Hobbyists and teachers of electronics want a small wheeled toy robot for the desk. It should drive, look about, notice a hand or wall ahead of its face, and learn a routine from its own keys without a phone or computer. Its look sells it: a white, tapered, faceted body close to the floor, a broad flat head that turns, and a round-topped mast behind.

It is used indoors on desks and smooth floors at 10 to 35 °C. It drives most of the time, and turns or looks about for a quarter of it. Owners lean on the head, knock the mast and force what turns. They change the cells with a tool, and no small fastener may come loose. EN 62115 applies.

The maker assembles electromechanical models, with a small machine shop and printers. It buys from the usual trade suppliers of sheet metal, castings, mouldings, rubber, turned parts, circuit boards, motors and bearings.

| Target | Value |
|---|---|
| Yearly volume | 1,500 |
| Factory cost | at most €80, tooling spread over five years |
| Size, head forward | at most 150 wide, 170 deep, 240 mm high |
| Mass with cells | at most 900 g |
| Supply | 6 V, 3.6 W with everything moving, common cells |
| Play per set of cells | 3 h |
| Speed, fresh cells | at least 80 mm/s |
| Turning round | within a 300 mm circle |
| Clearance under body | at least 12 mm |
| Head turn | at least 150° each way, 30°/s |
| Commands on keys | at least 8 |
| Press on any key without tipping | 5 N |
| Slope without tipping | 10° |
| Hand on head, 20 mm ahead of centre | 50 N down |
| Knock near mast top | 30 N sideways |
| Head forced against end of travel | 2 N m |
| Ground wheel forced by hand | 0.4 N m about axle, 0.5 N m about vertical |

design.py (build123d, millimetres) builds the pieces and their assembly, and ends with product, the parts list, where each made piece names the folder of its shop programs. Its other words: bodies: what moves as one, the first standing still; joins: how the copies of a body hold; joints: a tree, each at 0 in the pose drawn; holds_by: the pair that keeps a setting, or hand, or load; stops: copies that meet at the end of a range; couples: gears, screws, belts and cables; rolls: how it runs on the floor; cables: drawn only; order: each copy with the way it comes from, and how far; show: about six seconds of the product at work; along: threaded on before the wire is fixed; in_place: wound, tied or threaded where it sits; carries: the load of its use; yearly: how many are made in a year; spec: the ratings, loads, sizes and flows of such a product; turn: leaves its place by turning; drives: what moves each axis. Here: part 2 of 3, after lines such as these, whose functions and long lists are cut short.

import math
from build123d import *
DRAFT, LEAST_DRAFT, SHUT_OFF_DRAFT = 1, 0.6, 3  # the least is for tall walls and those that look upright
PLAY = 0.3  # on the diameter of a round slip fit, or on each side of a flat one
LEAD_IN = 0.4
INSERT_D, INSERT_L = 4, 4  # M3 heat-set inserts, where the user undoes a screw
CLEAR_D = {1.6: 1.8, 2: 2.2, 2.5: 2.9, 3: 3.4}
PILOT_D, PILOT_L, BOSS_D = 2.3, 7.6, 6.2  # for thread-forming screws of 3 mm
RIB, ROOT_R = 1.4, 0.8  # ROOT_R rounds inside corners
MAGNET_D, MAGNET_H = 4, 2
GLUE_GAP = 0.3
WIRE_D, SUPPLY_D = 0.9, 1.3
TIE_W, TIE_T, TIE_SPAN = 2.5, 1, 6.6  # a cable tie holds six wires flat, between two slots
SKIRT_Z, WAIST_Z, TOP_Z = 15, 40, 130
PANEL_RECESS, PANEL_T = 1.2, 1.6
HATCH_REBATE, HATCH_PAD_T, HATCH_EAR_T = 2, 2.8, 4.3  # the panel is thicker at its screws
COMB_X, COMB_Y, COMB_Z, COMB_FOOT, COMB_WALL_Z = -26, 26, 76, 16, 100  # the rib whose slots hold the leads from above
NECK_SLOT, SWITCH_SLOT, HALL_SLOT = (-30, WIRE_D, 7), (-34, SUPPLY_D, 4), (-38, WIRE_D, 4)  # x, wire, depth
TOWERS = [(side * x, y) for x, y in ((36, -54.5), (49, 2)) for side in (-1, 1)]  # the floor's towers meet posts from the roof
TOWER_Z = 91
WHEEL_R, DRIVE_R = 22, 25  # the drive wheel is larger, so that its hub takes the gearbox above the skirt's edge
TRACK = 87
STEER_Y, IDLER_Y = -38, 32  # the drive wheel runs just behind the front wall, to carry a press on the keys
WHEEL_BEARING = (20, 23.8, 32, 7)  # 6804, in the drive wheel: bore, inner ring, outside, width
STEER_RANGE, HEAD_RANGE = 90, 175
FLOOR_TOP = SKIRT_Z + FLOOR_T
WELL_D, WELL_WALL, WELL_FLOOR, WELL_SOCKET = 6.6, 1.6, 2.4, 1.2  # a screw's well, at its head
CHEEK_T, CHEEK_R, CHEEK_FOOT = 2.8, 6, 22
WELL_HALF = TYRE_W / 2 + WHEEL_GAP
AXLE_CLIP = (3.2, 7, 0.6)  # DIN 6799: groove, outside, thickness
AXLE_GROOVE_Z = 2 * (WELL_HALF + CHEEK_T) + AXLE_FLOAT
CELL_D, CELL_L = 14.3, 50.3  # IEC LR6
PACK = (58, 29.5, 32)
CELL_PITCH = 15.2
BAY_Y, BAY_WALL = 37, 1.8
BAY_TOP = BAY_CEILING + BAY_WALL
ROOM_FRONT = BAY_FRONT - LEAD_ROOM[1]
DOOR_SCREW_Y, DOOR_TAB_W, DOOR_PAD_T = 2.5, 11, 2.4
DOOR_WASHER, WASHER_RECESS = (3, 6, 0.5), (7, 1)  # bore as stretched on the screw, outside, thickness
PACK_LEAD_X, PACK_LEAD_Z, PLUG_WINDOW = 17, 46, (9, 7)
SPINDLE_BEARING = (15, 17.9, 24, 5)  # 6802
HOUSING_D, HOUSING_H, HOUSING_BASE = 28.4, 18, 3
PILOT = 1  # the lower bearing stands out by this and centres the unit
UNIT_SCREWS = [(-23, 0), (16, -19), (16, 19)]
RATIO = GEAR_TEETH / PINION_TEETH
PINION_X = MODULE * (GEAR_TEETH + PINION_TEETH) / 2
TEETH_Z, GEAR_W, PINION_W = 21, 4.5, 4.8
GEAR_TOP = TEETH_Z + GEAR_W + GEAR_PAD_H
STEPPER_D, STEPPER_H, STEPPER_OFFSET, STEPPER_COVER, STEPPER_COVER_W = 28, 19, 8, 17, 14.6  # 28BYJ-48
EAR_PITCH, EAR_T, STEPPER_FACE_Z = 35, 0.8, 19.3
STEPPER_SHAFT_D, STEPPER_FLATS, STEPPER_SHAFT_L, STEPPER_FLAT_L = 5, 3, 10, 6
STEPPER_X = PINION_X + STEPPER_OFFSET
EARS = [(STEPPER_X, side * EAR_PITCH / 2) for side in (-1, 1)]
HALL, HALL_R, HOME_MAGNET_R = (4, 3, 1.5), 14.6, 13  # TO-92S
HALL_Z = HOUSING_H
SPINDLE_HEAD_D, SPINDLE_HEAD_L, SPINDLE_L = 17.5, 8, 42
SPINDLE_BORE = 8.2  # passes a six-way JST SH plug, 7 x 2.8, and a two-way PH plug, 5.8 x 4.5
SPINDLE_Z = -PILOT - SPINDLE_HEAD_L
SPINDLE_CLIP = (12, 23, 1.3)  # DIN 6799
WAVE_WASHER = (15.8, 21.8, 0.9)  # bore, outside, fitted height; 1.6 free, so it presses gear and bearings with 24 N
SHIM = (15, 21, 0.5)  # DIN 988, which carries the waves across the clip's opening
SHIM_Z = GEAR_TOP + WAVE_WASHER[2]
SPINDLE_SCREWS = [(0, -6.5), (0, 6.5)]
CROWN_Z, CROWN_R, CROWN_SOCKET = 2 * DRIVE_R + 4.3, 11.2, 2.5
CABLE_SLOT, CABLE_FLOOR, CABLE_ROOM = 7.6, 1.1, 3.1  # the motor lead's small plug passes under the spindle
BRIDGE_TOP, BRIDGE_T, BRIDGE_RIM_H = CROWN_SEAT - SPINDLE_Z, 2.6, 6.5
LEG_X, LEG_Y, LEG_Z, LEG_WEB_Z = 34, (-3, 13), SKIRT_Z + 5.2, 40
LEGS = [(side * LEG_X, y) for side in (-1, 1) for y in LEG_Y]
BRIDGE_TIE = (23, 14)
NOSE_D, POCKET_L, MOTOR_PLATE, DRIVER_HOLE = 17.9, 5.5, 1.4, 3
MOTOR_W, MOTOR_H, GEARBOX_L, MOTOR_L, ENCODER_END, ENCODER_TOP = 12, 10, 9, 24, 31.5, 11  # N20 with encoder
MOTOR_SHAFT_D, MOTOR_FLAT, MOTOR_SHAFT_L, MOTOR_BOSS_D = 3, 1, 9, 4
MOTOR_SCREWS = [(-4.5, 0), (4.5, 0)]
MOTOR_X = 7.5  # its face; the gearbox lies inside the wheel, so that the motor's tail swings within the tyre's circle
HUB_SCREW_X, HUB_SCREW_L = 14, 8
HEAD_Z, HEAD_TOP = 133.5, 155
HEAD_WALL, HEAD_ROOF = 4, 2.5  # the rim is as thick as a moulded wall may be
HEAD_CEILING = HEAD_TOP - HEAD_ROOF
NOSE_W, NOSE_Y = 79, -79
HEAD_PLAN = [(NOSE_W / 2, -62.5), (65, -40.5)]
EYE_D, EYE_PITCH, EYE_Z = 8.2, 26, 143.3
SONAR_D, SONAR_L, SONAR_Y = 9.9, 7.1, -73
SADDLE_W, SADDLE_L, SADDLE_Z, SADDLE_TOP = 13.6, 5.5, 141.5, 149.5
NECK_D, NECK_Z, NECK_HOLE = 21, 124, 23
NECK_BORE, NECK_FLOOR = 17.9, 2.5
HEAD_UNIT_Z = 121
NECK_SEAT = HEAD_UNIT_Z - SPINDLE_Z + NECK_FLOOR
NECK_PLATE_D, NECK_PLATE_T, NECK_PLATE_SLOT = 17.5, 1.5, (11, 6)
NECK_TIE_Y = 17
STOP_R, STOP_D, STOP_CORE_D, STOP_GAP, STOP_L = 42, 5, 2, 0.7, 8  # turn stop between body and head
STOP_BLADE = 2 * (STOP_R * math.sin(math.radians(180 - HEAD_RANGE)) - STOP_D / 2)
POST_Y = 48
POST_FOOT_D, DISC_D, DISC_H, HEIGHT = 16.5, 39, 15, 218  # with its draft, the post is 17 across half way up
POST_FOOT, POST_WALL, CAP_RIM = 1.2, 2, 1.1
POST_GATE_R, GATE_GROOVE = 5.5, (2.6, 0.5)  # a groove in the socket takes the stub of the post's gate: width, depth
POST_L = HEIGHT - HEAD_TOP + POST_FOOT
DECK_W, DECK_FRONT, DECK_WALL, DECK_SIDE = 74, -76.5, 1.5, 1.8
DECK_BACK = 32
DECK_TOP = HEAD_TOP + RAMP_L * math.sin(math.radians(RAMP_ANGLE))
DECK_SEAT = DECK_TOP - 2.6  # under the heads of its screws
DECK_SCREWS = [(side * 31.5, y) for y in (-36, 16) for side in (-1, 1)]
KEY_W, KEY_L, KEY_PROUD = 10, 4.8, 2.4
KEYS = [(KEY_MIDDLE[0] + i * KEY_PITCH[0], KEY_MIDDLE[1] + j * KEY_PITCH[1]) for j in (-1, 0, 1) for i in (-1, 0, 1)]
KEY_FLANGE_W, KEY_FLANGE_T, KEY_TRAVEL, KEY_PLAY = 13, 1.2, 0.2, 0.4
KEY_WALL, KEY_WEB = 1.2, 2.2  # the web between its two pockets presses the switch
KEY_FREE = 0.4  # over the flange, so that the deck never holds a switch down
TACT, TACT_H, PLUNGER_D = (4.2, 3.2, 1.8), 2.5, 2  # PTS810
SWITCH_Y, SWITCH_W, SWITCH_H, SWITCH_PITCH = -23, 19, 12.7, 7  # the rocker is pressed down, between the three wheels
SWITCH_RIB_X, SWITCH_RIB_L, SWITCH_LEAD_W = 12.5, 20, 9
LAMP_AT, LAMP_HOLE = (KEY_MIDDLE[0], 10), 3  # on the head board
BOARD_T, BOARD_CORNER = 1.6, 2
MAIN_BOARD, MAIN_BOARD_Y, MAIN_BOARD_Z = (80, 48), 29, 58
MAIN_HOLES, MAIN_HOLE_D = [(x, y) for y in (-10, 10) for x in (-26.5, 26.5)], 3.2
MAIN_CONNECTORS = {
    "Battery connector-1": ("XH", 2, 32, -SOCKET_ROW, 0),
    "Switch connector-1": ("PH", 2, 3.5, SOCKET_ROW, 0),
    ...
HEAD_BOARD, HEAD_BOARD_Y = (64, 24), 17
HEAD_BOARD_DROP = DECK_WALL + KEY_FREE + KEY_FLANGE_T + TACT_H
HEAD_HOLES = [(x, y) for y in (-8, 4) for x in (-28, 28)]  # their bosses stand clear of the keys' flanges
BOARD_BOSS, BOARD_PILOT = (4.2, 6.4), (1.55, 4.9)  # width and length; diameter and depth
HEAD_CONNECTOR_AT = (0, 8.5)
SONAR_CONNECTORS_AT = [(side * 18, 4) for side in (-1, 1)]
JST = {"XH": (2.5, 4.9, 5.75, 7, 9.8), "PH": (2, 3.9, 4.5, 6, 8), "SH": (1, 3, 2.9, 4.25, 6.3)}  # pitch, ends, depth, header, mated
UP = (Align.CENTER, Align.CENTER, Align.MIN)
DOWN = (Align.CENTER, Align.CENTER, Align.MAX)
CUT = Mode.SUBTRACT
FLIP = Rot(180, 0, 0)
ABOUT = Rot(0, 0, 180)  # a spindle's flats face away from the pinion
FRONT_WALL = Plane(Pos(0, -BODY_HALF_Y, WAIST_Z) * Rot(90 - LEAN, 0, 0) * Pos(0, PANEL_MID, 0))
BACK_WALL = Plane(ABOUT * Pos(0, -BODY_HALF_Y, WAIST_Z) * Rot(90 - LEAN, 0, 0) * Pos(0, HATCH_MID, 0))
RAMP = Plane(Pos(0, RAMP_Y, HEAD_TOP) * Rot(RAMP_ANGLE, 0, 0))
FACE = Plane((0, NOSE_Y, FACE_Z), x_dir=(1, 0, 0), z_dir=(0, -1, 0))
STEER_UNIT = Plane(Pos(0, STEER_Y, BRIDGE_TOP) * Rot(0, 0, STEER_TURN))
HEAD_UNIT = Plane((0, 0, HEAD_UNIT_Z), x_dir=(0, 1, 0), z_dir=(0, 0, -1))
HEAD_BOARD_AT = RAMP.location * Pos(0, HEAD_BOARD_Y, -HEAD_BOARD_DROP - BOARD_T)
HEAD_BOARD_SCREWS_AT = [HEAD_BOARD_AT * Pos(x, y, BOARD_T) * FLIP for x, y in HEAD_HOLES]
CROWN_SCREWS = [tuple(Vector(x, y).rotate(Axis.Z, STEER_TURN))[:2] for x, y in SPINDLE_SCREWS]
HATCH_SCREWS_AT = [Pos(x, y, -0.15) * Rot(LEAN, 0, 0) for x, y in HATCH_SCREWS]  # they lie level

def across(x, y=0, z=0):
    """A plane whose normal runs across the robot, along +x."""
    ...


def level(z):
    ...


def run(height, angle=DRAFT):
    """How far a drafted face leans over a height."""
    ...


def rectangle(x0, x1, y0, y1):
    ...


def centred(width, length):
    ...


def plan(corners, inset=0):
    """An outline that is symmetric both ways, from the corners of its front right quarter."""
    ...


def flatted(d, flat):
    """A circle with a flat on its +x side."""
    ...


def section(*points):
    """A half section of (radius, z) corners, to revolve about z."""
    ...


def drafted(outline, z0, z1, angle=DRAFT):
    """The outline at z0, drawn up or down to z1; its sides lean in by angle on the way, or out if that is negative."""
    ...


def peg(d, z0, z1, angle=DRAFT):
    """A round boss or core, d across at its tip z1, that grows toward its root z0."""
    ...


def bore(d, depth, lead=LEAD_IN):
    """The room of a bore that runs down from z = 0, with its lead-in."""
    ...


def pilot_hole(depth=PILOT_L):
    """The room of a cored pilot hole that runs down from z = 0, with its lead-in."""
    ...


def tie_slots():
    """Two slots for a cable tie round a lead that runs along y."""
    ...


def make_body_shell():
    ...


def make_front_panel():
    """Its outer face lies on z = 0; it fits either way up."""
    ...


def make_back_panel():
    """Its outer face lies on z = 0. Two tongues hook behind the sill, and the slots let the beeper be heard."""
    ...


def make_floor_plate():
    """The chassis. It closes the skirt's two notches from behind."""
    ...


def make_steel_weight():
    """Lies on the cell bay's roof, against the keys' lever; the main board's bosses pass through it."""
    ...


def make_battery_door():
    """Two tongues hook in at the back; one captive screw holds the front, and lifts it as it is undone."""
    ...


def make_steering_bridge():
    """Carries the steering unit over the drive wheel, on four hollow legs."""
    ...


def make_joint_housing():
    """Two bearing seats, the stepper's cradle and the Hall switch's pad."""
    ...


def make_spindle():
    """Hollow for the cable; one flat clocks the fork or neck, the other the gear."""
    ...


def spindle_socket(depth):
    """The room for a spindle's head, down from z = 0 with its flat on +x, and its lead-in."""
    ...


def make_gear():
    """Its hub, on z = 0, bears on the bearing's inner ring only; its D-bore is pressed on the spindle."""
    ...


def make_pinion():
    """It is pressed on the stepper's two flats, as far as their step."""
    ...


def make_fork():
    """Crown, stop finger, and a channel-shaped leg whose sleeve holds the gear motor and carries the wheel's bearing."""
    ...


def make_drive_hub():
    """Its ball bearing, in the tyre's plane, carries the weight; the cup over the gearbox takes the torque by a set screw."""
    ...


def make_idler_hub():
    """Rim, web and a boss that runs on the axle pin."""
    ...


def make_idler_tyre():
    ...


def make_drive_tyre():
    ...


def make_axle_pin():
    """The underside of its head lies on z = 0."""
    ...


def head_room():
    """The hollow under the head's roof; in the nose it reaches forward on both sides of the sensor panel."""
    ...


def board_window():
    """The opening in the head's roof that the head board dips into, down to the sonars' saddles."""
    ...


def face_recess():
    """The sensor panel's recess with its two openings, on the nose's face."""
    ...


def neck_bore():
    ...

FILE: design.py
def make_head_shell():
    rim_x = HEAD_PLAN[-1][0] - HEAD_WALL / 2
    with BuildPart() as head:
        with BuildSketch(mode=Mode.PRIVATE) as outline:
            add(plan(HEAD_PLAN))
            add(rectangle(-NOSE_W / 2, NOSE_W / 2, NOSE_Y, 0))
        add(drafted(outline.sketch, HEAD_Z, HEAD_TOP, LEAST_DRAFT))
        add(head_room(), mode=CUT)
        # Saddles, open below, that the two transducers are glued into
        for x in (-EYE_PITCH / 2, EYE_PITCH / 2):
            with BuildPart(mode=Mode.PRIVATE) as saddle:
                add(drafted(rectangle(x - SADDLE_W / 2, x + SADDLE_W / 2, SONAR_Y - 1, SONAR_Y + SADDLE_L), SADDLE_TOP, SADDLE_Z))
                with BuildSketch(Plane.XZ):
                    with Locations((x, EYE_Z - SONAR_D / 2)):
                        SlotCenterToCenter(SONAR_D, SONAR_D + GLUE_GAP, rotation=90)
                extrude(amount=-NOSE_Y, mode=CUT)
            add(saddle.part)
        with Locations(FACE):
            add(face_recess(), mode=CUT)
        add(board_window(), mode=CUT)
        # Bosses for the deck
        with Locations(*DECK_SCREWS):
            add(peg(BOSS_D, HEAD_TOP, DECK_SEAT - DECK_WALL))
        with Locations(*[(x, y, DECK_SEAT - DECK_WALL) for x, y in DECK_SCREWS]):
            add(pilot_hole(DECK_SEAT - DECK_WALL - HEAD_CEILING), mode=CUT)
        # Window for the rocker switch, with a way up for its lead on the left
        with Locations((-SWITCH_LEAD_W / 2, SWITCH_Y, HEAD_CEILING)):
            Box(SWITCH_W + SWITCH_LEAD_W + 2, SWITCH_H + 2, HEAD_ROOF, align=UP, mode=CUT)
        # Neck: a tube whose floor is screwed to the spindle, with a socket below
        add(peg(NECK_D - run(HEAD_CEILING - NECK_Z, LEAST_DRAFT), HEAD_CEILING, NECK_Z, LEAST_DRAFT))
        fillet(head.edges(Select.LAST).filter_by(GeomType.CIRCLE).sort_by(Axis.Z)[-1], HEAD_ROOF / 2)
        add(neck_bore(), mode=CUT)
        with Locations(HEAD_UNIT.offset(HEAD_UNIT_Z - NECK_Z) * ABOUT):
            add(spindle_socket(NECK_SEAT - NECK_FLOOR - NECK_Z), mode=CUT)
        with Locations((0, 0, NECK_SEAT)):
            add(bore(SPINDLE_BORE, NECK_FLOOR), mode=CUT)
        with Locations(*[(y, x, NECK_SEAT) for x, y in SPINDLE_SCREWS]):
            Cylinder(CLEAR_D[2.5] / 2, NECK_FLOOR, align=DOWN, mode=CUT)
        extrude(Pos(0, NECK_TIE_Y, HEAD_TOP) * tie_slots(), -HEAD_ROOF, mode=CUT)
        # Rib from the rim, with the blade that meets the body's stop pin
        with BuildPart(mode=Mode.PRIVATE) as blade:
            add(drafted(rectangle(-rim_x, STOP_L / 2 - STOP_R, -STOP_BLADE / 2, STOP_BLADE / 2), TOP_Z + STOP_GAP, HEAD_CEILING, -LEAST_DRAFT))
            with Locations((-STOP_R - STOP_L / 2, 0, HEAD_Z + 1)):
                Box(STOP_R, STOP_L, STOP_L, align=(Align.MAX, Align.CENTER, Align.MAX), mode=CUT)
        add(blade.part)
        # Socket of the post
        with Locations((0, POST_Y)):
            add(peg(POST_FOOT_D + 2 * POST_WALL, HEAD_CEILING, HEAD_CEILING - POST_FOOT))
        with Locations((0, POST_Y, HEAD_TOP)):
            add(bore(POST_FOOT_D + PLAY, POST_FOOT, 0.3), mode=CUT)
            Hole(CLEAR_D[3] / 2)
        width, depth = GATE_GROOVE
        with Locations((0, POST_Y, HEAD_TOP - POST_FOOT)):
            add(make_ring(2 * POST_GATE_R - width, 2 * POST_GATE_R + width, depth, DOWN), mode=CUT)
    return head.part


def make_neck_plate():
    """Spreads the two neck screws' force over the neck's floor."""
    with BuildPart() as plate:
        with BuildSketch():
            Circle(NECK_PLATE_D / 2)
            SlotOverall(*NECK_PLATE_SLOT, mode=CUT)
            with Locations(*[(x, 2 * y) for x, y in SPINDLE_SCREWS]):
                SlotCenterToCenter(2 * SPINDLE_SCREWS[1][1], CLEAR_D[2.5], rotation=90, mode=CUT)
        extrude(amount=NECK_PLATE_T)
    return plate.part


def deck_form(wall=0, side=0):
    """The keypad deck's outer form, or what lies inside its top and its sides."""
    with BuildPart() as form:
        add(drafted(rectangle(side - DECK_W / 2, DECK_W / 2 - side, DECK_FRONT, DECK_BACK - side), HEAD_TOP, DECK_TOP - wall))
        split(bisect_by=RAMP.offset(-wall), keep=Keep.BOTTOM)
    return form.part


def deck_moulding():
    with BuildPart() as deck:
        add(deck_form())
        add(deck_form(DECK_WALL, DECK_SIDE), mode=CUT)
        with BuildSketch(RAMP):
            with Locations(*KEYS):
                Rectangle(KEY_W + KEY_PLAY, KEY_L + KEY_PLAY)
        extrude(amount=-DECK_WALL, mode=CUT)
        # Bosses for the head board, and wells for the deck's own screws
        with BuildPart(mode=Mode.PRIVATE) as bosses:
            width, length = BOARD_BOSS
            for at in HEAD_BOARD_SCREWS_AT:
                x, y, z = at.position
                add(drafted(rectangle(x - width / 2, x + width / 2, y - length / 2 - 1, y + length / 2 - 1), z - length / 2, DECK_TOP, -LEAST_DRAFT))
            split(bisect_by=RAMP.offset(-HEAD_BOARD_DROP))
            split(bisect_by=RAMP.offset(-DECK_WALL), keep=Keep.BOTTOM)
        add(bosses.part)
        with Locations(*DECK_SCREWS):
            add(peg(WELL_D + 2 * DECK_WALL, DECK_TOP - DECK_WALL, DECK_SEAT - DECK_WALL))
            add(peg(WELL_D, DECK_TOP, DECK_SEAT), mode=CUT)
        with Locations(*[(x, y, DECK_SEAT) for x, y in DECK_SCREWS]):
            Cylinder(CLEAR_D[3] / 2, DECK_WALL, align=DOWN, mode=CUT)
        # Cut-out for a 21 x 15 rocker switch, between two ribs that stand on the roof
        with Locations((-SWITCH_RIB_X, SWITCH_Y), (SWITCH_RIB_X, SWITCH_Y)):
            add(drafted(centred(1.2, SWITCH_RIB_L), DECK_TOP - DECK_WALL, HEAD_TOP, LEAST_DRAFT))
        with Locations((0, SWITCH_Y, DECK_TOP)):
            Box(SWITCH_W + 0.2, SWITCH_H + 0.2, DECK_WALL, align=DOWN, mode=CUT)
        # Opening over the power lamp
        lamp = (HEAD_BOARD_AT * Pos(*LAMP_AT, BOARD_T)).position
        with Locations((lamp.X, lamp.Y, DECK_TOP)):
            Hole(LAMP_HOLE / 2, DECK_WALL)
    return deck.part


def make_keypad_deck():
    """The pilot holes for the head board are square to the ramp, and are drilled."""
    d, depth = BOARD_PILOT
    with BuildPart() as deck:
        add(deck_moulding())
        for at in HEAD_BOARD_SCREWS_AT:
            revolve(at * section((0, 0), (d / 2, 0), (d / 2, 0.3 * d - depth), (0, -depth)), Axis(at), mode=CUT)
    return deck.part


def key_pockets():
    with BuildPart() as pockets:
        pocket = rectangle(KEY_WEB / 2, KEY_W / 2 - KEY_WALL, KEY_WALL - KEY_L / 2, KEY_L / 2 - KEY_WALL)
        add(drafted(pocket, -KEY_FLANGE_T, KEY_FREE + DECK_WALL + KEY_PROUD - KEY_WALL))
        mirror(about=Plane.YZ)
    return pockets.part


def make_key():
    """The flange, whose top lies on z = 0, keeps it under the deck."""
    with BuildPart() as key:
        add(drafted(centred(KEY_W, KEY_L), 0, KEY_FREE + DECK_WALL + KEY_PROUD))
        chamfer(key.edges().group_by(Axis.Z)[-1], 0.3)
        Box(KEY_FLANGE_W, KEY_L, KEY_FLANGE_T, align=DOWN)
        add(key_pockets(), mode=CUT)
    return key.part


def post_form(wall=0):
    """The outer form of post and disc, or what lies inside their wall."""
    with BuildPart() as form:
        add(peg(POST_FOOT_D - 2 * wall, POST_L - DISC_H + wall, wall, LEAST_DRAFT))
        add(peg(DISC_D - 2 * wall - 2 * run(DISC_H - wall), POST_L, POST_L - DISC_H + wall))
    return form.part


def make_post():
    """Post and disc, hollow and closed on top by the cap; its foot stands on z = 0."""
    with BuildPart() as post:
        add(post_form())
        chamfer(post.edges().group_by(Axis.Z)[0], LEAD_IN)
        add(post_form(POST_WALL), mode=CUT)
        add(peg(DISC_D - 2 * CAP_RIM, POST_L, POST_L - POST_WALL), mode=CUT)
        add(peg(BOSS_D, POST_WALL, PILOT_L))
        fillet(post.edges().filter_by(GeomType.CIRCLE).filter_by_position(Axis.Z, POST_WALL - 0.1, POST_WALL + 0.1), ROOT_R)
        fillet(post.edges().filter_by(GeomType.CIRCLE).filter_by_position(Axis.Z, POST_L - DISC_H + 0.1, POST_L - DISC_H / 2), ROOT_R)
        with Locations(FLIP):
            add(pilot_hole(), mode=CUT)
    return post.part


def make_post_cap():
    """The disc's top, on z = 0, glued into a rebate."""
    with BuildPart() as cap:
        Cylinder(DISC_D / 2 - CAP_RIM - 0.1, POST_WALL, align=DOWN)
    return cap.part


def bare_board(size, holes, hole_d):
    with BuildPart() as board:
        with BuildSketch():
            RectangleRounded(*size, BOARD_CORNER)
            with Locations(*holes):
                Circle(hole_d / 2, mode=CUT)
        extrude(amount=BOARD_T)
    return board.part


def make_main_board():
    """Controller, regulator, beeper and the three motor drivers."""
    return bare_board(MAIN_BOARD, MAIN_HOLES, MAIN_HOLE_D)


def make_head_board():
    """Key ladder, power lamp, and the echo's amplifier and detector."""
    return bare_board(HEAD_BOARD, HEAD_HOLES, CLEAR_D[2])


# Bought parts


def make_stepper():
    """28BYJ-48; its shaft stands on the origin, its face on z = 0."""
    with BuildPart() as stepper:
        with Locations((STEPPER_OFFSET, 0)):
            Cylinder(STEPPER_D / 2, STEPPER_H, align=DOWN)
            Box(STEPPER_COVER, STEPPER_COVER_W, 16.5, align=(Align.MIN, Align.CENTER, Align.MAX))
        with BuildSketch():
            with Locations((STEPPER_OFFSET, 0)):
                SlotCenterToCenter(EAR_PITCH, 7, rotation=90)
            with Locations(*[(STEPPER_OFFSET, y) for x, y in EARS]):
                Circle(2.1, mode=CUT)
        extrude(amount=-EAR_T)
        Cylinder(4.5, 1.5, align=UP)
        Hole(STEPPER_SHAFT_D / 2 + 0.03, 6)
    return stepper.part


def make_stepper_shaft():
    with BuildPart() as shaft:
        with Locations((0, 0, STEPPER_SHAFT_L)):
            Cylinder(STEPPER_SHAFT_D / 2, STEPPER_SHAFT_L + 5.9, align=DOWN)
        with Locations(*[(0, side * (STEPPER_FLATS + 2) / 2, STEPPER_SHAFT_L) for side in (-1, 1)]):
            Box(STEPPER_SHAFT_D, 2, STEPPER_FLAT_L, align=DOWN, mode=CUT)
    return shaft.part


def make_gear_motor():
    """N20 gearbox, can and encoder; its face lies on z = 0."""
    with BuildPart() as motor:
        Box(MOTOR_W, MOTOR_H, GEARBOX_L, align=DOWN)
        with BuildSketch():
            Circle(MOTOR_W / 2)
            Rectangle(MOTOR_W, MOTOR_H, mode=Mode.INTERSECT)
        extrude(amount=-MOTOR_L)
        with Locations((0, (ENCODER_TOP - MOTOR_H / 2) / 2, -MOTOR_L)):
            Box(MOTOR_W, ENCODER_TOP + MOTOR_H / 2, BOARD_T, align=DOWN)
        with Locations((0, ENCODER_TOP, -MOTOR_L)):
            Box(MOTOR_W - 1.5, 5, 5, align=(Align.CENTER, Align.MAX, Align.MAX))
        Cylinder(4.5, ENCODER_END, align=DOWN)
        Cylinder(MOTOR_BOSS_D / 2, 0.7, align=UP)
        Hole(MOTOR_SHAFT_D / 2 + 0.03, 7)
        with Locations(*MOTOR_SCREWS):
            Hole(1.6 / 2, 2.2)
    return motor.part


def make_gear_motor_shaft():
    with BuildPart() as shaft:
        with Locations((0, 0, 2)):
            Cylinder(MOTOR_SHAFT_D / 2, 8.9, align=DOWN)
        extrude(flatted(MOTOR_SHAFT_D, MOTOR_FLAT), MOTOR_SHAFT_L)
    return shaft.part


def make_ring(inside, outside, width, align=UP):
    with BuildPart() as ring:
        Cylinder(outside / 2, width, align=align)
        Hole(inside / 2)
    return ring.part


def make_bearing(sizes):
    """The inner and the outer ring; the outer one includes balls and shields."""
    bore_d, inner_d, outside_d, width = sizes
    return make_ring(bore_d, inner_d, width), make_ring(inner_d + 0.2, outside_d, width)


def make_cable_tie(plate, lead_t=WIRE_D):
    """Drawn tight round a flat lead on z = 0 and the plate under it."""
    with BuildPart() as tie:
        with BuildSketch(Plane.XZ):
            with Locations((0, (lead_t + 0.2 - plate) / 2)):
                RectangleRounded(TIE_SPAN + 2 * TIE_T, plate + lead_t + 0.2 + 2 * TIE_T, TIE_T)
                Rectangle(TIE_SPAN, plate + lead_t + 0.2, mode=CUT)
        extrude(amount=TIE_W / 2, both=True)
        with Locations((TIE_SPAN / 2, 0, 0)):
            Box(4, 4.5, 3.5, align=(Align.MIN, Align.CENTER, Align.MIN))
    return tie.part


def make_e_clip(groove, outside, thickness):
    """Open toward +x."""
    with BuildPart() as clip:
        with BuildSketch():
            Circle(outside / 2)
            Circle(groove / 2, mode=CUT)
            Rectangle(outside, 0.88 * groove, align=(Align.MIN, Align.CENTER), mode=CUT)
        extrude(amount=thickness)
    return clip.part


def make_cap_screw(d, length):
    head_d, key = {1.6: (3, 1.5), 2.5: (4.5, 2)}[d]
    with BuildPart() as screw:
        Cylinder(d / 2, length, align=DOWN)
        Cylinder(head_d / 2, d, align=UP)
        with BuildSketch(level(d)):
            RegularPolygon(key / 2, 6, major_radius=False)
        extrude(amount=-0.55 * d, mode=CUT)
    return screw.part


def make_tapping_screw(d, length):
    """A pan head with a cross recess, on a pointed shank that forms its thread."""
    head_r, head_h, point = 0.95 * d, 0.83 * d, 0.8 * d
    with BuildPart() as screw:
        revolve(section((0, -length), (0.1 * d, -length), (d / 2, point - length), (d / 2, 0), (head_r, 0), (head_r, head_h), (0, head_h)), Axis.Z)
        fillet(screw.edges().filter_by(GeomType.CIRCLE).sort_by(Axis.Z)[-1], 0.42 * head_h)
        with BuildSketch(level(head_h)):
            Rectangle(d, d / 4)
            Rectangle(d / 4, d)
        extrude(amount=-0.6 * head_h, mode=CUT)
    return screw.part


def make_sunk_screw():
    with BuildPart() as screw:
        revolve(section((0, 0), (0, -8), (1.5, -8), (1.5, -1.86), (3.36, 0)), Axis.Z)
        with BuildSketch():
            RegularPolygon(1, 6, major_radius=False)
        extrude(amount=-1.3, mode=CUT)
    return screw.part


def make_set_screw(length):
    with BuildPart() as screw:
        Cylinder(1.5, length, align=DOWN)
        chamfer(screw.edges().sort_by(Axis.Z)[0], 0.36)
        with BuildSketch():
            RegularPolygon(0.75, 6, major_radius=False)
        extrude(amount=-1.6, mode=CUT)
    return screw.part


def make_round(d, height):
    """A magnet or a transducer's can."""
    with BuildPart() as can:
        Cylinder(d / 2, height, align=UP)
    return can.part


def make_hall_switch():
    with BuildPart() as switch:
        Box(*HALL, align=UP)
        chamfer(switch.edges().filter_by(Axis.Y).group_by(Axis.Z)[-1], 0.5)
    return switch.part


def make_cell():
    with BuildPart() as cell:
        Cylinder(CELL_D / 2, CELL_L - 1.2, align=UP)
        chamfer(cell.edges().filter_by(GeomType.CIRCLE), 0.4)
        Cylinder(2.55, CELL_L, align=UP)
    return cell.part


def make_cell_holder():
    """Two cells go in from each side, between its contacts."""
    with BuildPart() as holder:
        Box(*PACK)
        with BuildSketch(across(0)):
            with GridLocations(CELL_PITCH + CELL_D, CELL_PITCH, 2, 2):
                SlotCenterToCenter(CELL_D, CELL_D + PLAY)
        extrude(amount=CELL_L / 2, both=True, mode=CUT)
    return holder.part


def make_power_switch():
    with BuildPart() as switch:
        Box(SWITCH_W, SWITCH_H, 11, align=DOWN)
        Box(21, 15, 2, align=UP)
        with BuildSketch(Plane.XZ):
            Polygon((-8.3, 2), (8.3, 2), (8.3, 5.1), (-8.3, 3.1), align=None)
        extrude(amount=5, both=True)
        with Locations((-SWITCH_PITCH / 2, 0, -11), (SWITCH_PITCH / 2, 0, -11)):
            Box(0.8, 4.8, 6.1, align=DOWN)
        # Spring barbs under the deck
        with BuildSketch(Plane.XZ):
            Polygon((-SWITCH_W / 2, -8), (SWITCH_W / 2, -8), (SWITCH_W / 2 + 0.45, -DECK_WALL - 0.05), (-SWITCH_W / 2 - 0.45, -DECK_WALL - 0.05), align=None)
        extrude(amount=3, both=True)
    return switch.part


def make_key_switch():
    with BuildPart() as switch:
        Box(*TACT, align=UP)
        with Locations((0, 0, TACT[2])):
            Hole(PLUNGER_D / 2 + 0.05, 1 + KEY_TRAVEL)
    return switch.part


def make_connector(family, ways):
    """An upright JST header with its keyed plug."""
    pitch, ends, depth, header_h, mated_h = JST[family]
    length = pitch * (ways - 1) + ends
    with BuildPart() as connector:
        Box(length, depth, header_h, align=UP)
        Box(length - 1, depth - 1, mated_h, align=UP)
    return connector.part


def make_head_connector():
    """A lying six-way JST SH header with its plug, which points along +y."""
    pitch, ends, height, depth, mated = JST["SH"]
    with BuildPart() as connector:
        Box(5 * pitch + ends, depth, height, align=UP)
        with Locations((0, -depth / 2, height / 2)):
            Box(5 * pitch + ends - 1, mated, height - 0.6, align=(Align.CENTER, Align.MIN, Align.CENTER))
    return connector.part


# Where things sit
UNITS = [STEER_UNIT.location, HEAD_UNIT.location]
FORK_AT = Pos(0, STEER_Y, 0)
MOTOR_AT = across(MOTOR_X, STEER_Y, DRIVE_R).location
DRIVE_WHEEL_AT = across(0, STEER_Y, DRIVE_R).location
IDLERS_AT = [Plane((side * TRACK / 2, IDLER_Y, WHEEL_R), x_dir=(0, 0, -1), z_dir=(-side, 0, 0)).location for side in (-1, 1)]
WHEEL_BEARING_AT = DRIVE_WHEEL_AT * Pos(0, 0, -WHEEL_BEARING[3] / 2)
SPINDLE_BEARINGS_AT = [at * Pos(0, 0, z) for at in UNITS for z in (-PILOT, HOUSING_H - SPINDLE_BEARING[3])]
AXLES_AT = [at * Pos(0, 0, -WELL_HALF - CHEEK_T) for at in IDLERS_AT]
PACK_AT = Pos(0, BAY_Y, FLOOR_TOP + PACK[2] / 2)
CELLS_AT = [PACK_AT * Pos(0, j * CELL_PITCH / 2, k * CELL_PITCH / 2) * Rot(0, 90 * j * k, 0) * Pos(0, 0, -CELL_L / 2) for j in (-1, 1) for k in (-1, 1)]
MAIN_BOARD_AT = Pos(0, MAIN_BOARD_Y, MAIN_BOARD_Z)
SWITCH_AT = Pos(0, SWITCH_Y, DECK_TOP)
KEY_SWITCHES_AT = [RAMP.location * Pos(x, y, -HEAD_BOARD_DROP) for x, y in KEYS]
SONARS_AT = [Pos(side * EYE_PITCH / 2, SONAR_Y, EYE_Z) * Rot(-90, 0, 0) for side in (-1, 1)]
CONNECTOR_AT = {name: MAIN_BOARD_AT * Pos(x, y, BOARD_T) * Rot(0, 0, turn) for name, (_, _, x, y, turn) in MAIN_CONNECTORS.items()}
HEAD_CONNECTOR_PLACE = HEAD_BOARD_AT * Pos(*HEAD_CONNECTOR_AT, 0) * Rot(0, 180, 0)
SONAR_CONNECTOR_PLACES = [HEAD_BOARD_AT * Pos(x, y, 0) * Rot(0, 180, 0) for x, y in SONAR_CONNECTORS_AT]


def connectors(piece):
    """The main board's connectors of that name, each in its place."""
    names = [name for name in MAIN_CONNECTORS if name.startswith(piece)]
    shape = make_connector(*MAIN_CONNECTORS[names[0]][:2])
    return [CONNECTOR_AT[name] * shape for name in names]


if __name__ == "__main__":
    housing, spindle, gear, pinion = make_joint_housing(), make_spindle(), make_gear(), make_pinion()
    stepper, stepper_shaft, hall = make_stepper(), make_stepper_shaft(), make_hall_switch()
    idler_hub, idler_tyre, axle_pin, key, cell = make_idler_hub(), make_idler_tyre(), make_axle_pin(), make_key(), make_cell()
    spindle_inner, spindle_outer = make_bearing(SPINDLE_BEARING)
    wheel_inner, wheel_outer = make_bearing(WHEEL_BEARING)
    spindle_clip, axle_clip = make_e_clip(*SPINDLE_CLIP), make_e_clip(*AXLE_CLIP)
    insert = make_ring(3, INSERT_D, INSERT_L, DOWN)
    short_screw, long_screw = make_tapping_screw(3, 8), make_tapping_screw(3, 10)
    sunk_screw, spindle_screw = make_sunk_screw(), make_cap_screw(2.5, 8)
    magnet, sonar = make_round(MAGNET_D, MAGNET_H), make_round(SONAR_D, SONAR_L)
    key_switch, plunger = make_key_switch(), make_round(PLUNGER_D, TACT_H - TACT[2] + 1)
    assembly = Compound(children=[
        Location() * make_floor_plate(),  # Floor plate-1
        Location() * make_body_shell(),  # Body shell-1
        *[Pos(x, y, TOWER_Z - WELL_FLOOR) * FLIP * long_screw for x, y in TOWERS],  # Skirt screw
        FRONT_WALL.location * Pos(0, 0, -PANEL_RECESS) * make_front_panel(),  # Front panel-1
        BACK_WALL.location * make_back_panel(),  # Back panel-1
        *[BACK_WALL.location * at * Pos(0, 0, -HATCH_PAD_T) * insert for at in HATCH_SCREWS_AT],  # Panel insert
        *[BACK_WALL.location * at * sunk_screw for at in HATCH_SCREWS_AT],  # Panel screw

        PACK_AT * make_cell_holder(),  # Cell holder-1
        *[at * cell for at in CELLS_AT],  # Cell
        Location() * make_battery_door(),  # Battery door-1
        Pos(0, DOOR_SCREW_Y, FLOOR_TOP + WASHER_RECESS[1]) * FLIP * insert,  # Door insert-1
        Pos(0, DOOR_SCREW_Y, FLOOR_TOP) * make_ring(*DOOR_WASHER),  # Door washer-1
        Pos(0, DOOR_SCREW_Y, SKIRT_Z) * FLIP * sunk_screw,  # Door screw-1
        Pos(0, MAIN_BOARD_Y, BAY_TOP) * make_steel_weight(),  # Steel weight-1
        MAIN_BOARD_AT * make_main_board(),  # Main board-1
        *[MAIN_BOARD_AT * Pos(x, y, BOARD_T) * short_screw for x, y in MAIN_HOLES],  # Board screw
        *connectors("Battery"),  # Battery connector
        *connectors("Switch"),  # Switch connector
        *connectors("Motor"),  # Motor connector
        *connectors("Stepper"),  # Stepper connector
        *connectors("Hall"),  # Hall connector
        *connectors("Neck"),  # Neck connector

        *[at * idler_hub for at in IDLERS_AT],  # Idler hub
        *[at * idler_tyre for at in IDLERS_AT],  # Idler tyre
        *[at * axle_pin for at in AXLES_AT],  # Axle pin
        *[at * Pos(0, 0, AXLE_GROOVE_Z) * axle_clip for at in AXLES_AT],  # Axle clip

        FORK_AT * make_steering_bridge(),  # Steering bridge-1
        *[FORK_AT * Pos(x, y, LEG_Z - WELL_FLOOR) * FLIP * long_screw for x, y in LEGS],  # Leg screw
        FORK_AT * Pos(*BRIDGE_TIE, BRIDGE_TOP) * make_cable_tie(BRIDGE_T),  # Motor lead tie-1
        FORK_AT * make_fork(),  # Fork-1
        *[FORK_AT * Pos(x, y, CROWN_Z + run(x, LEAST_DRAFT)) * FLIP * spindle_screw for x, y in CROWN_SCREWS],  # Crown screw
        MOTOR_AT * make_gear_motor(),  # Gear motor-1
        MOTOR_AT * make_gear_motor_shaft(),  # Gear motor shaft-1
        *[MOTOR_AT * Pos(x, y, MOTOR_PLATE) * make_cap_screw(1.6, 3) for x, y in MOTOR_SCREWS],  # Motor screw
        DRIVE_WHEEL_AT * make_drive_hub(),  # Drive hub-1
        DRIVE_WHEEL_AT * Pos(MOTOR_FLAT + HUB_SCREW_L, 0, HUB_SCREW_X) * Rot(0, 90, 0) * make_set_screw(HUB_SCREW_L),  # Hub screw-1
        DRIVE_WHEEL_AT * make_drive_tyre(),  # Drive tyre-1
        WHEEL_BEARING_AT * wheel_inner,  # Wheel bearing inner ring-1
        WHEEL_BEARING_AT * wheel_outer,  # Wheel bearing outer ring-1

        *[at * housing for at in UNITS],  # Joint housing
        *[at * Pos(x, y, HOUSING_BASE) * long_screw for at in UNITS for x, y in UNIT_SCREWS],  # Housing screw
        *[at * spindle_inner for at in SPINDLE_BEARINGS_AT],  # Spindle bearing inner ring
        *[at * spindle_outer for at in SPINDLE_BEARINGS_AT],  # Spindle bearing outer ring
        *[at * Pos(0, 0, SPINDLE_Z) * ABOUT * spindle for at in UNITS],  # Spindle
        *[at * Pos(0, 0, HOUSING_H) * gear for at in UNITS],  # Gear

        *[at * Pos(0, -HOME_MAGNET_R, TEETH_Z) * magnet for at in UNITS],  # Home magnet
        *[at * Pos(0, 0, GEAR_TOP) * make_ring(*WAVE_WASHER) for at in UNITS],  # Wave washer
        *[at * Pos(0, 0, SHIM_Z) * make_ring(*SHIM) for at in UNITS],  # Shim
        *[at * Pos(0, 0, SHIM_Z + SHIM[2]) * ABOUT * spindle_clip for at in UNITS],  # Spindle clip
        *[at * Pos(0, -HALL_R, HALL_Z) * hall for at in UNITS],  # Hall switch
        *[at * Pos(PINION_X, 0, STEPPER_FACE_Z) * stepper for at in UNITS],  # Stepper
        *[at * Pos(PINION_X, 0, STEPPER_FACE_Z) * stepper_shaft for at in UNITS],  # Stepper shaft
        *[at * Pos(x, y, STEPPER_FACE_Z) * short_screw for at in UNITS for x, y in EARS],  # Stepper screw
        *[at * Pos(PINION_X, 0, TEETH_Z) * pinion for at in UNITS],  # Pinion

        Location() * make_head_shell(),  # Head shell-1
        Pos(0, 0, NECK_SEAT) * Rot(0, 0, 90) * make_neck_plate(),  # Neck plate-1
        *[Pos(y, x, NECK_SEAT + NECK_PLATE_T) * spindle_screw for x, y in SPINDLE_SCREWS],  # Neck screw
        SONARS_AT[0] * sonar,  # Sonar transmitter-1
        SONARS_AT[1] * sonar,  # Sonar receiver-1
        Pos(0, POST_Y, HEAD_TOP - POST_FOOT) * make_post(),  # Post-1
        Pos(0, POST_Y, HEIGHT) * make_post_cap(),  # Post cap-1
        Pos(0, POST_Y, HEAD_CEILING - POST_FOOT) * FLIP * long_screw,  # Post screw-1
        Pos(0, NECK_TIE_Y, HEAD_TOP) * make_cable_tie(HEAD_ROOF, WIRE_D + SUPPLY_D),  # Neck lead tie-1
        Location() * make_keypad_deck(),  # Keypad deck-1
        SWITCH_AT * make_power_switch(),  # Power switch-1
        *[Pos(x, y, DECK_SEAT) * short_screw for x, y in DECK_SCREWS],  # Deck screw
        *[RAMP.location * Pos(x, y, -DECK_WALL - KEY_FREE) * key for x, y in KEYS],  # Key
        *[at * key_switch for at in KEY_SWITCHES_AT],  # Key switch
        *[at * Pos(0, 0, TACT[2] - 1) * plunger for at in KEY_SWITCHES_AT],  # Key switch plunger
        HEAD_BOARD_AT * make_head_board(),  # Head board-1
        *[at * Pos(0, 0, BOARD_T) * make_tapping_screw(2, 6) for at in HEAD_BOARD_SCREWS_AT],  # Head board screw
        HEAD_CONNECTOR_PLACE * make_head_connector(),  # Head connector-1
        *[at * make_connector("SH", 2) for at in SONAR_CONNECTOR_PLACES],  # Sonar connector
    ])


def copies(piece, *numbers):
    """Names of copies: copies("Key", 1, 2)."""
    return [f"{piece}-{n}" for n in numbers]


def xyz(vector):
    return [round(v, 4) for v in vector]


def put(names, way, travel):
    return {"put": [names] if isinstance(names, str) else names, "from": xyz(way), "travel": travel}


def group(name, first, *steps):
    return {"group": name, "steps": [{"put": [first] if isinstance(first, str) else first}, *steps]}


def bearing(kind, n):
    return [f"{kind} bearing inner ring-{n}", f"{kind} bearing outer ring-{n}"]


def made(name, material, finish):
    return {name: {"folder": name.lower().replace(" ", "_"), "material": material, "finish": finish}}


def bought(what, *names, **more):
    return {name: {"bought": what, **more} for name in names}


X, Y, Z = Vector(1, 0, 0), Vector(0, 1, 0), Vector(0, 0, 1)
FOUR, NINE = range(1, 5), range(1, len(KEYS) + 1)
WHITE, BLACK = "#e4e5e2 plastic", "#1c1c1c plastic"
STEPPER_WIRES, HALL_WIRES = ["blue", "pink", "yellow", "orange", "red"], ["red", "black", "white"]
STEPPER_LEAD = (STEPPER_X + STEPPER_COVER, 0, 16)
TIED = WIRE_D / 2 + 0.1
LAYER = (WIRE_D + SUPPLY_D) / 2 + 0.05  # from the neck lead to the switch's pair, which lies on it
CHANNEL_Z = CROWN_Z + CABLE_FLOOR + 0.7 - BRIDGE_TOP
HALL_LEAD = (0, -HALL_R - HALL[1] / 2, HALL_Z + HALL[2] / 2)
NECK_MOUTH = HEAD_UNIT_Z - SPINDLE_Z - SPINDLE_L


def unit_steps(n, unit):
    """Bearings, Hall switch, stepper and pinion go into a joint housing."""
    up = unit.z_dir
    return [put(bearing("Spindle", 2 * n - 1), -up, 10),
            put(bearing("Spindle", 2 * n), up, 10),
            put(f"Hall switch-{n}", up, 10),
            put([f"Stepper-{n}", f"Stepper shaft-{n}"], up, 25),
            put(copies("Stepper screw", 2 * n - 1, 2 * n), up, 12),
            put(f"Pinion-{n}", up, 15)]


def gear_steps(n, unit):
    """The gear is pressed on a spindle; the wave washer is pressed down while the clip goes in."""
    return [group(f"gear {n}", f"Gear-{n}", put(f"Home magnet-{n}", -unit.z_dir, 8)),
            put(f"@gear {n}", unit.z_dir, 25),
            put(f"Wave washer-{n}", unit.z_dir, 10),
            put(f"Shim-{n}", unit.z_dir, 10),
            put(f"Spindle clip-{n}", unit.x_dir, 25)]


def idler_steps(n, side):
    return [group(f"idler {n}", f"Idler hub-{n}", put(f"Idler tyre-{n}", X * side, 15)),
            put(f"@idler {n}", Z, 60),
            put(f"Axle pin-{n}", X * side, 30),
            put(f"Axle clip-{n}", Z, 40)]


def on(place, x, y, z):
    return (place * Pos(x, y, z)).position


def lead(colours, d, side, *points):
    """Wires side by side through (body, place, heading) points. They start spread along side; a fourth entry is the step from wire to wire."""
    wires, before = [[] for _ in colours], Vector(points[0][2]).normalized()
    for body, place, heading, *pins in points:
        heading = Vector(heading).normalized()
        if before.cross(heading).length > 1e-6:
            side = side.rotate(Axis((0, 0, 0), before.cross(heading)), before.get_angle(heading))
        step = pins[0] * math.copysign(1, pins[0].dot(side)) if pins else side * d
        side = step.normalized()
        for k, wire in enumerate(wires):
            wire.append([body, xyz(Vector(place) + step * (k - (len(wires) - 1) / 2)), xyz(heading)])
        before = heading
    return [{"d": d, "finish": f"{colour} plastic", "through": wire} for colour, wire in zip(colours, wires)]


def slotted(slot, wires):
    """Where a lead passes the body's rib, pressed home in its slot."""
    x, wire, depth = slot
    return [("frame", (x, COMB_Y + y, COMB_Z + depth - wires * wire / 2), Y, Z * wire) for y in (-4, 3)]


def plug(name):
    """Where a lead comes down into its plug on the main board."""
    pitch, *_, mated_h = JST[MAIN_CONNECTORS[name][0]]
    return "frame", on(CONNECTOR_AT[name], 0, 0, mated_h), -Z, CONNECTOR_AT[name].x_axis.direction * pitch


product = {
    "name": "Miniature HERO 1 three-wheeled toy robot",
    "yearly": 1500,
    "pieces": {
        **made("Body shell", "ABS", WHITE), **made("Front panel", "ABS", WHITE), **made("Back panel", "ABS", WHITE),
        **made("Head shell", "ABS", WHITE), **made("Keypad deck", "ABS", WHITE),
        **made("Key", "ABS", WHITE), **made("Post", "ABS", WHITE), **made("Post cap", "ABS", WHITE),
        **made("Floor plate", "ABS", WHITE), **made("Battery door", "ABS", WHITE),
        **made("Steering bridge", "PA6-GF30", WHITE), **made("Joint housing", "PA6-GF30", WHITE), **made("Fork", "PA6-GF30", WHITE),
        **made("Gear", "acetal (POM)", WHITE), **made("Pinion", "PA6", WHITE), **made("Neck plate", "stainless steel 304", "stainless steel"),
        **made("Drive hub", "aluminium 6061-T6", "#e4e5e2 paint"), **made("Drive tyre", "rubber NR", "#e4e5e2 rubber"),
        **made("Idler hub", "acetal (POM)", BLACK), **made("Idler tyre", "rubber NR", "black rubber"),
        **made("Spindle", "aluminium 6061-T6", "aluminium"), **made("Axle pin", "stainless steel 303", "stainless steel"),
        **made("Steel weight", "stainless steel 304", "stainless steel"),
        **made("Main board", "FR4", "green plastic"), **made("Head board", "FR4", "green plastic"),
        **bought("geared stepper motor 28BYJ-48, 5 V 0.2 A, 64:1, 34 mN m", "Stepper", material="steel", finish="zinc steel", grams=34),
        **bought("geared stepper motor 28BYJ-48, 5 V 0.2 A, 64:1, 34 mN m", "Stepper shaft", material="brass", finish="brass", grams=2),
        **bought("N20 gear motor 6 V 1 W, 380:1, 41 rpm, with Hall encoder", "Gear motor", material="steel", finish="zinc steel", grams=17,
                 threads=[{"male": False, "d": 1.6, "pitch": 0.35, "from": [x, y, 0], "to": [x, y, -2.2]} for x, y in MOTOR_SCREWS]),
        **bought("N20 gear motor 6 V 1 W, 380:1, 41 rpm, with Hall encoder", "Gear motor shaft", material="steel", finish="steel", grams=1),
        **bought("BEARING 6802", "Spindle bearing inner ring", "Spindle bearing outer ring"),
        **bought("BEARING 6804", "Wheel bearing inner ring", "Wheel bearing outer ring"),
        **bought("wave washer 15.8 x 21.8 x 0.2, 1.6 free", "Wave washer", material="spring steel", finish="steel", grams=0.3),
        **bought("shim ring DIN 988, 15 x 21 x 0.5", "Shim", material="steel", finish="steel"),
        **bought("cable tie 2.5 mm", "Motor lead tie", "Neck lead tie", material="PA6", finish="#efe9d8 plastic", grams=0.15),
        **bought("retaining washer for M3, 2.3 x 6 x 0.5", "Door washer", material="PA6", finish="#efe9d8 plastic"),
        **bought("DIN6799 12", "Spindle clip"), **bought("DIN6799 3.2", "Axle clip"),
        **bought("INSERT M3x4", "Door insert", "Panel insert"), **bought("ISO10642 M3x8", "Door screw", "Panel screw"),
        **bought("TAPPING 2x6", "Head board screw"), **bought("TAPPING 3x8", "Board screw", "Deck screw", "Stepper screw"),
        **bought("TAPPING 3x10", "Skirt screw", "Leg screw", "Housing screw", "Post screw"),
        # These screws turn or shake, and are bought with a nylon locking patch that their names leave out
        **bought("ISO4762 M2.5x8", "Crown screw", "Neck screw"), **bought("ISO4762 M1.6x3", "Motor screw"), **bought("ISO4026 M3x8", "Hub screw"),
        # The Hall switch answers to one pole only: the magnet goes in with its south pole out, toward the switch's marked face
        **bought("MAGNET 4x2", "Home magnet"),
        **bought("CELL AA", "Cell", material="steel", finish="dark grey paint", grams=23), **bought("SWITCH rocker", "Power switch"),
        **bought("battery holder 4 x AA, square, 6 V, with spring contacts and lead", "Cell holder", material="PP", finish="black plastic", grams=13),
        **bought("Hall switch DRV5023, TO-92, 3.3 V", "Hall switch", material="epoxy", finish="black plastic", grams=0.06),
        **bought("ultrasonic transmitter 40 kHz, 10 mm", "Sonar transmitter", material="aluminium", finish="#9a9a98 paint", grams=0.7),
        **bought("ultrasonic receiver 40 kHz, 10 mm", "Sonar receiver", material="aluminium", finish="#9a9a98 paint", grams=0.7),
        **bought("tactile switch PTS810, 1.6 N, with return spring", "Key switch", "Key switch plunger", material="PA6", finish="black plastic", grams=0.05),
        **{name.rpartition("-")[0]: {"bought": f"JST {family} header with plug, {ways}-way", "material": "PA6", "finish": "#efe9d8 plastic", "grams": 0.15 * ways}
           for name, (family, ways, *_) in {**MAIN_CONNECTORS, "Head connector-1": ("SH", 6), "Sonar connector-1": ("SH", 2)}.items()},
    },
    "bodies": {
        "frame": ["Floor plate-1"],
        "fork": ["Fork-1", "Gear motor-1", "Spindle-1", "Gear-1", "Home magnet-1", "Spindle clip-1", "Wave washer-1", "Shim-1", "Wheel bearing inner ring-1",
                 *copies("Crown screw", 1, 2), *copies("Motor screw", 1, 2), *copies("Spindle bearing inner ring", 1, 2)],
        "drive wheel": ["Drive hub-1", "Hub screw-1", "Drive tyre-1", "Gear motor shaft-1", "Wheel bearing outer ring-1"],
        "left idler": ["Idler hub-1", "Idler tyre-1"],
        "right idler": ["Idler hub-2", "Idler tyre-2"],
        "head": ["Head shell-1", "Keypad deck-1", "Post-1", "Post cap-1", "Post screw-1", "Head board-1", "Head connector-1",
                 "Sonar transmitter-1", "Sonar receiver-1", "Spindle-2", "Gear-2", "Home magnet-2", "Wave washer-2", "Shim-2", "Spindle clip-2", "Neck lead tie-1",
                 "Neck plate-1", "Power switch-1",
                 *copies("Spindle bearing inner ring", 3, 4), *copies("Neck screw", 1, 2), *copies("Sonar connector", 1, 2),
                 *copies("Deck screw", *FOUR), *copies("Head board screw", *FOUR), *copies("Key switch", *NINE)],
        "steering pinion": ["Pinion-1", "Stepper shaft-1"],
        "head pinion": ["Pinion-2", "Stepper shaft-2"],
        **{f"key {n}": [f"Key-{n}", f"Key switch plunger-{n}"] for n in NINE},
    },
    "joins": [
        # The knurled inserts are pressed in hot, so that the plastic melts round them
        *[[name, "Body shell-1", "press"] for name in copies("Panel insert", 1, 2)],
        ["Door insert-1", "Floor plate-1", "press"],
        # Outer rings are pressed; inner rings slide on their shafts
        *[[f"Spindle bearing outer ring-{n}", f"Joint housing-{(n + 1) // 2}", "press"] for n in FOUR],
        ["Wheel bearing outer ring-1", "Drive hub-1", "press"],
        *[[f"Gear-{n}", f"Spindle-{n}", "press"] for n in (1, 2)],
        *[[f"Pinion-{n}", f"Stepper shaft-{n}", "press"] for n in (1, 2)],
        *[[f"Idler tyre-{n}", f"Idler hub-{n}", "press"] for n in (1, 2)],
        ["Drive tyre-1", "Drive hub-1", "press"],
        ["Door washer-1", "Door screw-1", "press"],
        ["Front panel-1", "Body shell-1", "glue"], ["Post cap-1", "Post-1", "glue"],
        ["Steel weight-1", "Floor plate-1", "glue"],
        *[[f"Home magnet-{n}", f"Gear-{n}", "press"] for n in (1, 2)],
        *[[f"Hall switch-{n}", f"Joint housing-{n}", "glue"] for n in (1, 2)],
        *[[name, "Head shell-1", "glue"] for name in ("Sonar transmitter-1", "Sonar receiver-1")],
        ["Power switch-1", "Keypad deck-1", "snap"],
        ["Motor lead tie-1", "Steering bridge-1", "tie"], ["Neck lead tie-1", "Head shell-1", "tie"],
        *[[name, "Main board-1", "solder"] for name in MAIN_CONNECTORS],
        *[[name, "Head board-1", "solder"] for name in ["Head connector-1", *copies("Sonar connector", 1, 2), *copies("Key switch", *NINE)]],
    ],
    "joints": [
        {"name": "steering", "type": "hinge", "on": "frame", "moves": "fork", "at": xyz(STEER_UNIT.origin), "axis": xyz(Z), "range": [-STEER_RANGE, STEER_RANGE]},
        {"name": "drive wheel", "type": "hinge", "on": "fork", "moves": "drive wheel", "at": xyz(DRIVE_WHEEL_AT.position), "axis": xyz(X)},
        *[{"name": name, "type": "hinge", "on": "frame", "moves": name, "at": xyz(at.position), "axis": xyz(X)}
          for name, at in zip(("left idler", "right idler"), IDLERS_AT)],
        {"name": "head turn", "type": "hinge", "on": "frame", "moves": "head", "at": xyz(HEAD_UNIT.origin), "axis": xyz(Z), "range": [-HEAD_RANGE, HEAD_RANGE]},
        *[{"name": name, "type": "hinge", "on": "frame", "moves": name, "at": xyz(on(at, PINION_X, 0, STEPPER_FACE_Z)), "axis": xyz(Z)}
          for name, at in zip(("steering pinion", "head pinion"), UNITS)],
        *[{"name": f"key {n}", "type": "slide", "on": "head", "moves": f"key {n}", "at": xyz(at.position), "axis": xyz(RAMP.z_dir),
           "range": [-KEY_TRAVEL, KEY_FREE], "holds_by": [f"Key switch plunger-{n}", f"Key switch-{n}"]} for n, at in zip(NINE, KEY_SWITCHES_AT)],
    ],
    "stops": [
        # The head's blade meets the body's stop pin from either side; the fork's finger meets a lug on each side of the bridge
        *[{"joint": "steering", "at": side * STEER_RANGE, "between": ["Fork-1", "Steering bridge-1"]} for side in (-1, 1)],
        *[{"joint": "head turn", "at": side * HEAD_RANGE, "between": ["Head shell-1", "Body shell-1"]} for side in (-1, 1)],
        *[{"joint": f"key {n}", "at": KEY_FREE, "between": [f"Key-{n}", "Keypad deck-1"]} for n in NINE],
        *[{"joint": f"key {n}", "at": -KEY_TRAVEL, "between": [f"Key switch plunger-{n}", f"Key switch-{n}"]} for n in NINE],
    ],
    "couples": [
        {"follows": "steering pinion", "drive": "steering", "ratio": -RATIO, "between": ["Pinion-1", "Gear-1"]},
        {"follows": "head pinion", "drive": "head turn", "ratio": -RATIO, "between": ["Pinion-2", "Gear-2"]},
    ],
    # Steppers: 34 mN m at a crawl and about 20 at 12 rpm, through 2:1 at 90 %.
    # Gear motor: 0.25 N m at 24 rpm and 0.31 A, 41 rpm without load; its driver's current limit sets the peak, and spares the gearbox.
    # Each stepper finds its magnet from one stop, adds a stored trim, and ends every move in that direction, which takes up the backlash.
    "drives": [
        {"joint": "drive wheel", "by": ["Gear motor-1", "Gear motor shaft-1"], "rated": 0.25, "peak": 0.26, "speed": 246},
        {"joint": "steering", "by": ["Stepper-1", "Stepper shaft-1"], "rated": 0.036, "peak": 0.06, "speed": 36},
        {"joint": "head turn", "by": ["Stepper-2", "Stepper shaft-2"], "rated": 0.036, "peak": 0.06, "speed": 36},
    ],
    "rolls": {"along": xyz(-Y), "driven_by": "drive wheel",
              "wheels": [["drive wheel", "Drive tyre-1"], ["left idler", "Idler tyre-1"], ["right idler", "Idler tyre-2"]]},
    # Supply rails
    #   6 V, 0.6 A running and 0.75 A at most: four AA cells, battery lead, polarity diode, 1.1 A resettable fuse, switch lead.
    #     The rocker switch is the stop: it cuts this rail, and with it every drive.
    #     A suppressor diode keeps the rail under 9 V when the robot is pushed and its motor generates.
    #     Gear motor, 0.17 A: DRV8848 H-bridge, motor lead. The bridge chops at 0.32 A, so that a held motor takes 0.9 W.
    #     Each stepper, 0.2 A while it moves and off at rest: four MOSFETs with clamp diodes, and a lead of its own.
    #   3.3 V, 30 mA: MCP1703A regulator on the main board, 0.1 W; at the motor's plug it feeds only the encoder.
    #     Wheel encoder: controller's two interrupt inputs, motor lead. Hall switches: one input and one lead each.
    #     Keys: resistor ladder to an analogue input, neck lead. Power lamp: neck lead. Beeper: a timer output on the main board.
    #     Sonar transmitter: two timer outputs, neck lead. Receiver: amplifier, rectifier and comparator to the timer's capture input, neck lead.
    "cables": [
        # Battery lead: the slack that lets the holder out lies inside the bay, away from the shell and the wheels
        *lead(["red", "black"], SUPPLY_D, Z, ("frame", on(PACK_AT, PACK_LEAD_X, -PACK[1] / 2, 0), -Y), ("frame", (11, 16.5, 33), -X),
              ("frame", (-10, 16.5, 31), -X), ("frame", (-17.5, 16.5, 38.5), Z), ("frame", (-10, 16.5, PACK_LEAD_Z), X),
              ("frame", (11, 16.5, PACK_LEAD_Z), X), ("frame", (PACK_LEAD_X, ROOM_FRONT - 0.5, PACK_LEAD_Z), -Y),
              ("frame", (24, -1, 55), (0.6, -0.2, 1)), ("frame", (31, -2, 70), Z, X * SUPPLY_D), ("frame", (32, 4, 76), Y), plug("Battery connector-1")),
        # Motor lead: a finished lead, whose small board plug is fed through the crown's channel and up the spindle; it twists in the bore
        *lead(["white", "blue", "green", "yellow", "black", "red"], WIRE_D, Y, ("fork", on(MOTOR_AT, 0, ENCODER_TOP, -MOTOR_L - 2.5), Z),
              ("fork", on(UNITS[0], 20, 0, CHANNEL_Z - 4), Z, STEER_UNIT.y_dir * WIRE_D),
              *[("fork", on(UNITS[0], x, 0, CHANNEL_Z), -STEER_UNIT.x_dir) for x in (16, 4)], ("fork", on(UNITS[0], 0, 0, CHANNEL_Z + 4), Z),
              ("frame", on(UNITS[0], 0, 0, SPINDLE_Z + SPINDLE_L), Z), ("frame", (11, -39, 109), (1, -0.1, 0)), ("frame", (25, -39, 95), -Z),
              ("frame", (BRIDGE_TIE[0] + 1, -35, 77), -Z, X * WIRE_D),
              *[("frame", on(FORK_AT, BRIDGE_TIE[0], BRIDGE_TIE[1] + y, BRIDGE_TOP + TIED), Y, X * WIRE_D) for y in (-3, 3)],
              ("frame", (21, -9, 71), (-0.2, 1, 0.3)), ("frame", (18, 3, 73), Y), plug("Motor connector-1")),
        # The steering's stepper and Hall switch
        *lead(STEPPER_WIRES, WIRE_D, STEER_UNIT.y_dir, ("frame", on(UNITS[0], *STEPPER_LEAD), STEER_UNIT.x_dir),
              ("frame", on(UNITS[0], STEPPER_LEAD[0] + 4.5, 0, STEPPER_LEAD[2] + 5), Z), ("frame", (-42, -7, 96), (1, 0.7, 0)),
              ("frame", (-32, 4, 86), (0.4, 0.6, -1)), plug("Stepper connector-1")),
        *lead(HALL_WIRES, WIRE_D, STEER_UNIT.x_dir, ("frame", on(UNITS[0], *HALL_LEAD), -STEER_UNIT.y_dir), ("frame", on(UNITS[0], 0, -21, HALL_LEAD[2]), -STEER_UNIT.y_dir),
              ("frame", (12, -3, 79), (-0.2, 1, -0.6)), plug("Hall connector-1")),
        # The head's stepper lead drops straight to its socket; its Hall lead is pressed into its slot in the rib, clear of the gears
        *lead(STEPPER_WIRES, WIRE_D, X, ("frame", on(UNITS[1], *STEPPER_LEAD), Y), ("frame", (0, 56, 101), -Z), ("frame", (9, 54, 86), (0.8, -0.3, -1)),
              plug("Stepper connector-2")),
        *lead(HALL_WIRES, WIRE_D, Y, ("frame", on(UNITS[1], *HALL_LEAD), -X), ("frame", on(UNITS[1], 0, -21, HALL_LEAD[2]), -X), ("frame", (-33, 6, 90), (-0.3, 0.6, -1)),
              *slotted(HALL_SLOT, 3), ("frame", (-28, 43, 78), (0.8, 1, -0.2)),
              plug("Hall connector-2")),
        # Neck lead: its small plug is fed up the spindle. A loop lets the deck lift; it twists between a tie on the head and its slot in the rib
        *lead(["red", "black", "white", "blue", "green", "yellow"], WIRE_D, X, ("head", on(HEAD_CONNECTOR_PLACE, 0, 4.1, 1.45), RAMP.y_dir),
              ("head", (9, -40, 159), X, Y * WIRE_D), ("head", (19, -30, 158), Y), ("head", (19, 18, 157), Y), ("head", (9, 26.5, 156), -X),
              *[("head", (0, NECK_TIE_Y + y, HEAD_TOP + TIED), -Y) for y in (2, -1.5)], ("head", (0, 7, 158.5), -Y), ("head", (0, LAYER / 2, 154), -Z),
              ("frame", (0, LAYER / 2, NECK_MOUTH), -Z), ("frame", (-8, 3, 81), (-1, 0.6, 0), Z * WIRE_D),
              *slotted(NECK_SLOT, 6), ("frame", (-17, 41, 80), (1, 0.7, -0.3)),
              plug("Neck connector-1")),
        # Switch lead: fed down the spindle first, it has its own loop under the deck and then runs with the neck lead
        *lead(["red", "red"], SUPPLY_D, X, ("head", on(SWITCH_AT, 0, -2.4, -15.5), -Y, X * SWITCH_PITCH), ("head", (-10, -34, 148), -X, Y * SUPPLY_D),
              ("head", (-16.5, -27.5, 148.5), (0, 1, 0.3)), ("head", (-16.5, -22, 153.5), (0, 0.6, 1)), ("head", (-17, -13, 158.5), Y),
              ("head", (-17, 18, 158.5), Y), ("head", (-8.5, 26.5, 158), X),
              *[("head", (0, NECK_TIE_Y + y, HEAD_TOP + TIED + LAYER), -Y) for y in (2, -1.5)], ("head", (0, 7, 158.5 + LAYER), -Y),
              ("head", (0, -LAYER / 2, 154), -Z), ("frame", (0, -LAYER / 2, NECK_MOUTH), -Z), ("frame", (-8.7, 1.8, 81), (-1, 0.6, 0), Z * SUPPLY_D),
              *slotted(SWITCH_SLOT, 2), ("frame", (-24, 40, 87), (0.8, 0.6, 0.3)),
              ("frame", (-6, 46, 87), X), plug("Switch connector-1")),
        # The transmitter's two antiphase wires and the receiver's signal and ground, looped so that they are plugged in with the deck lifted
        *[wire for side, can, socket, colours in zip((-1, 1), SONARS_AT, SONAR_CONNECTOR_PLACES, (["white", "blue"], ["green", "black"]))
          for wire in lead(colours, WIRE_D, X, ("head", on(can, 0, 0, SONAR_L), Y, X * 4), ("head", (side * 10, -42, 142), Y),
                           ("head", (side * 17, -34, 143), X * side), ("head", (side * 24, -41, 143), -Y), ("head", (side * 20, -48, 143), (-0.5 * side, -1, 0)),
                           ("head", on(socket, 0, 0, JST["SH"][4]), RAMP.z_dir))],
    ],
    "order": [
        {"put": ["Floor plate-1"]},
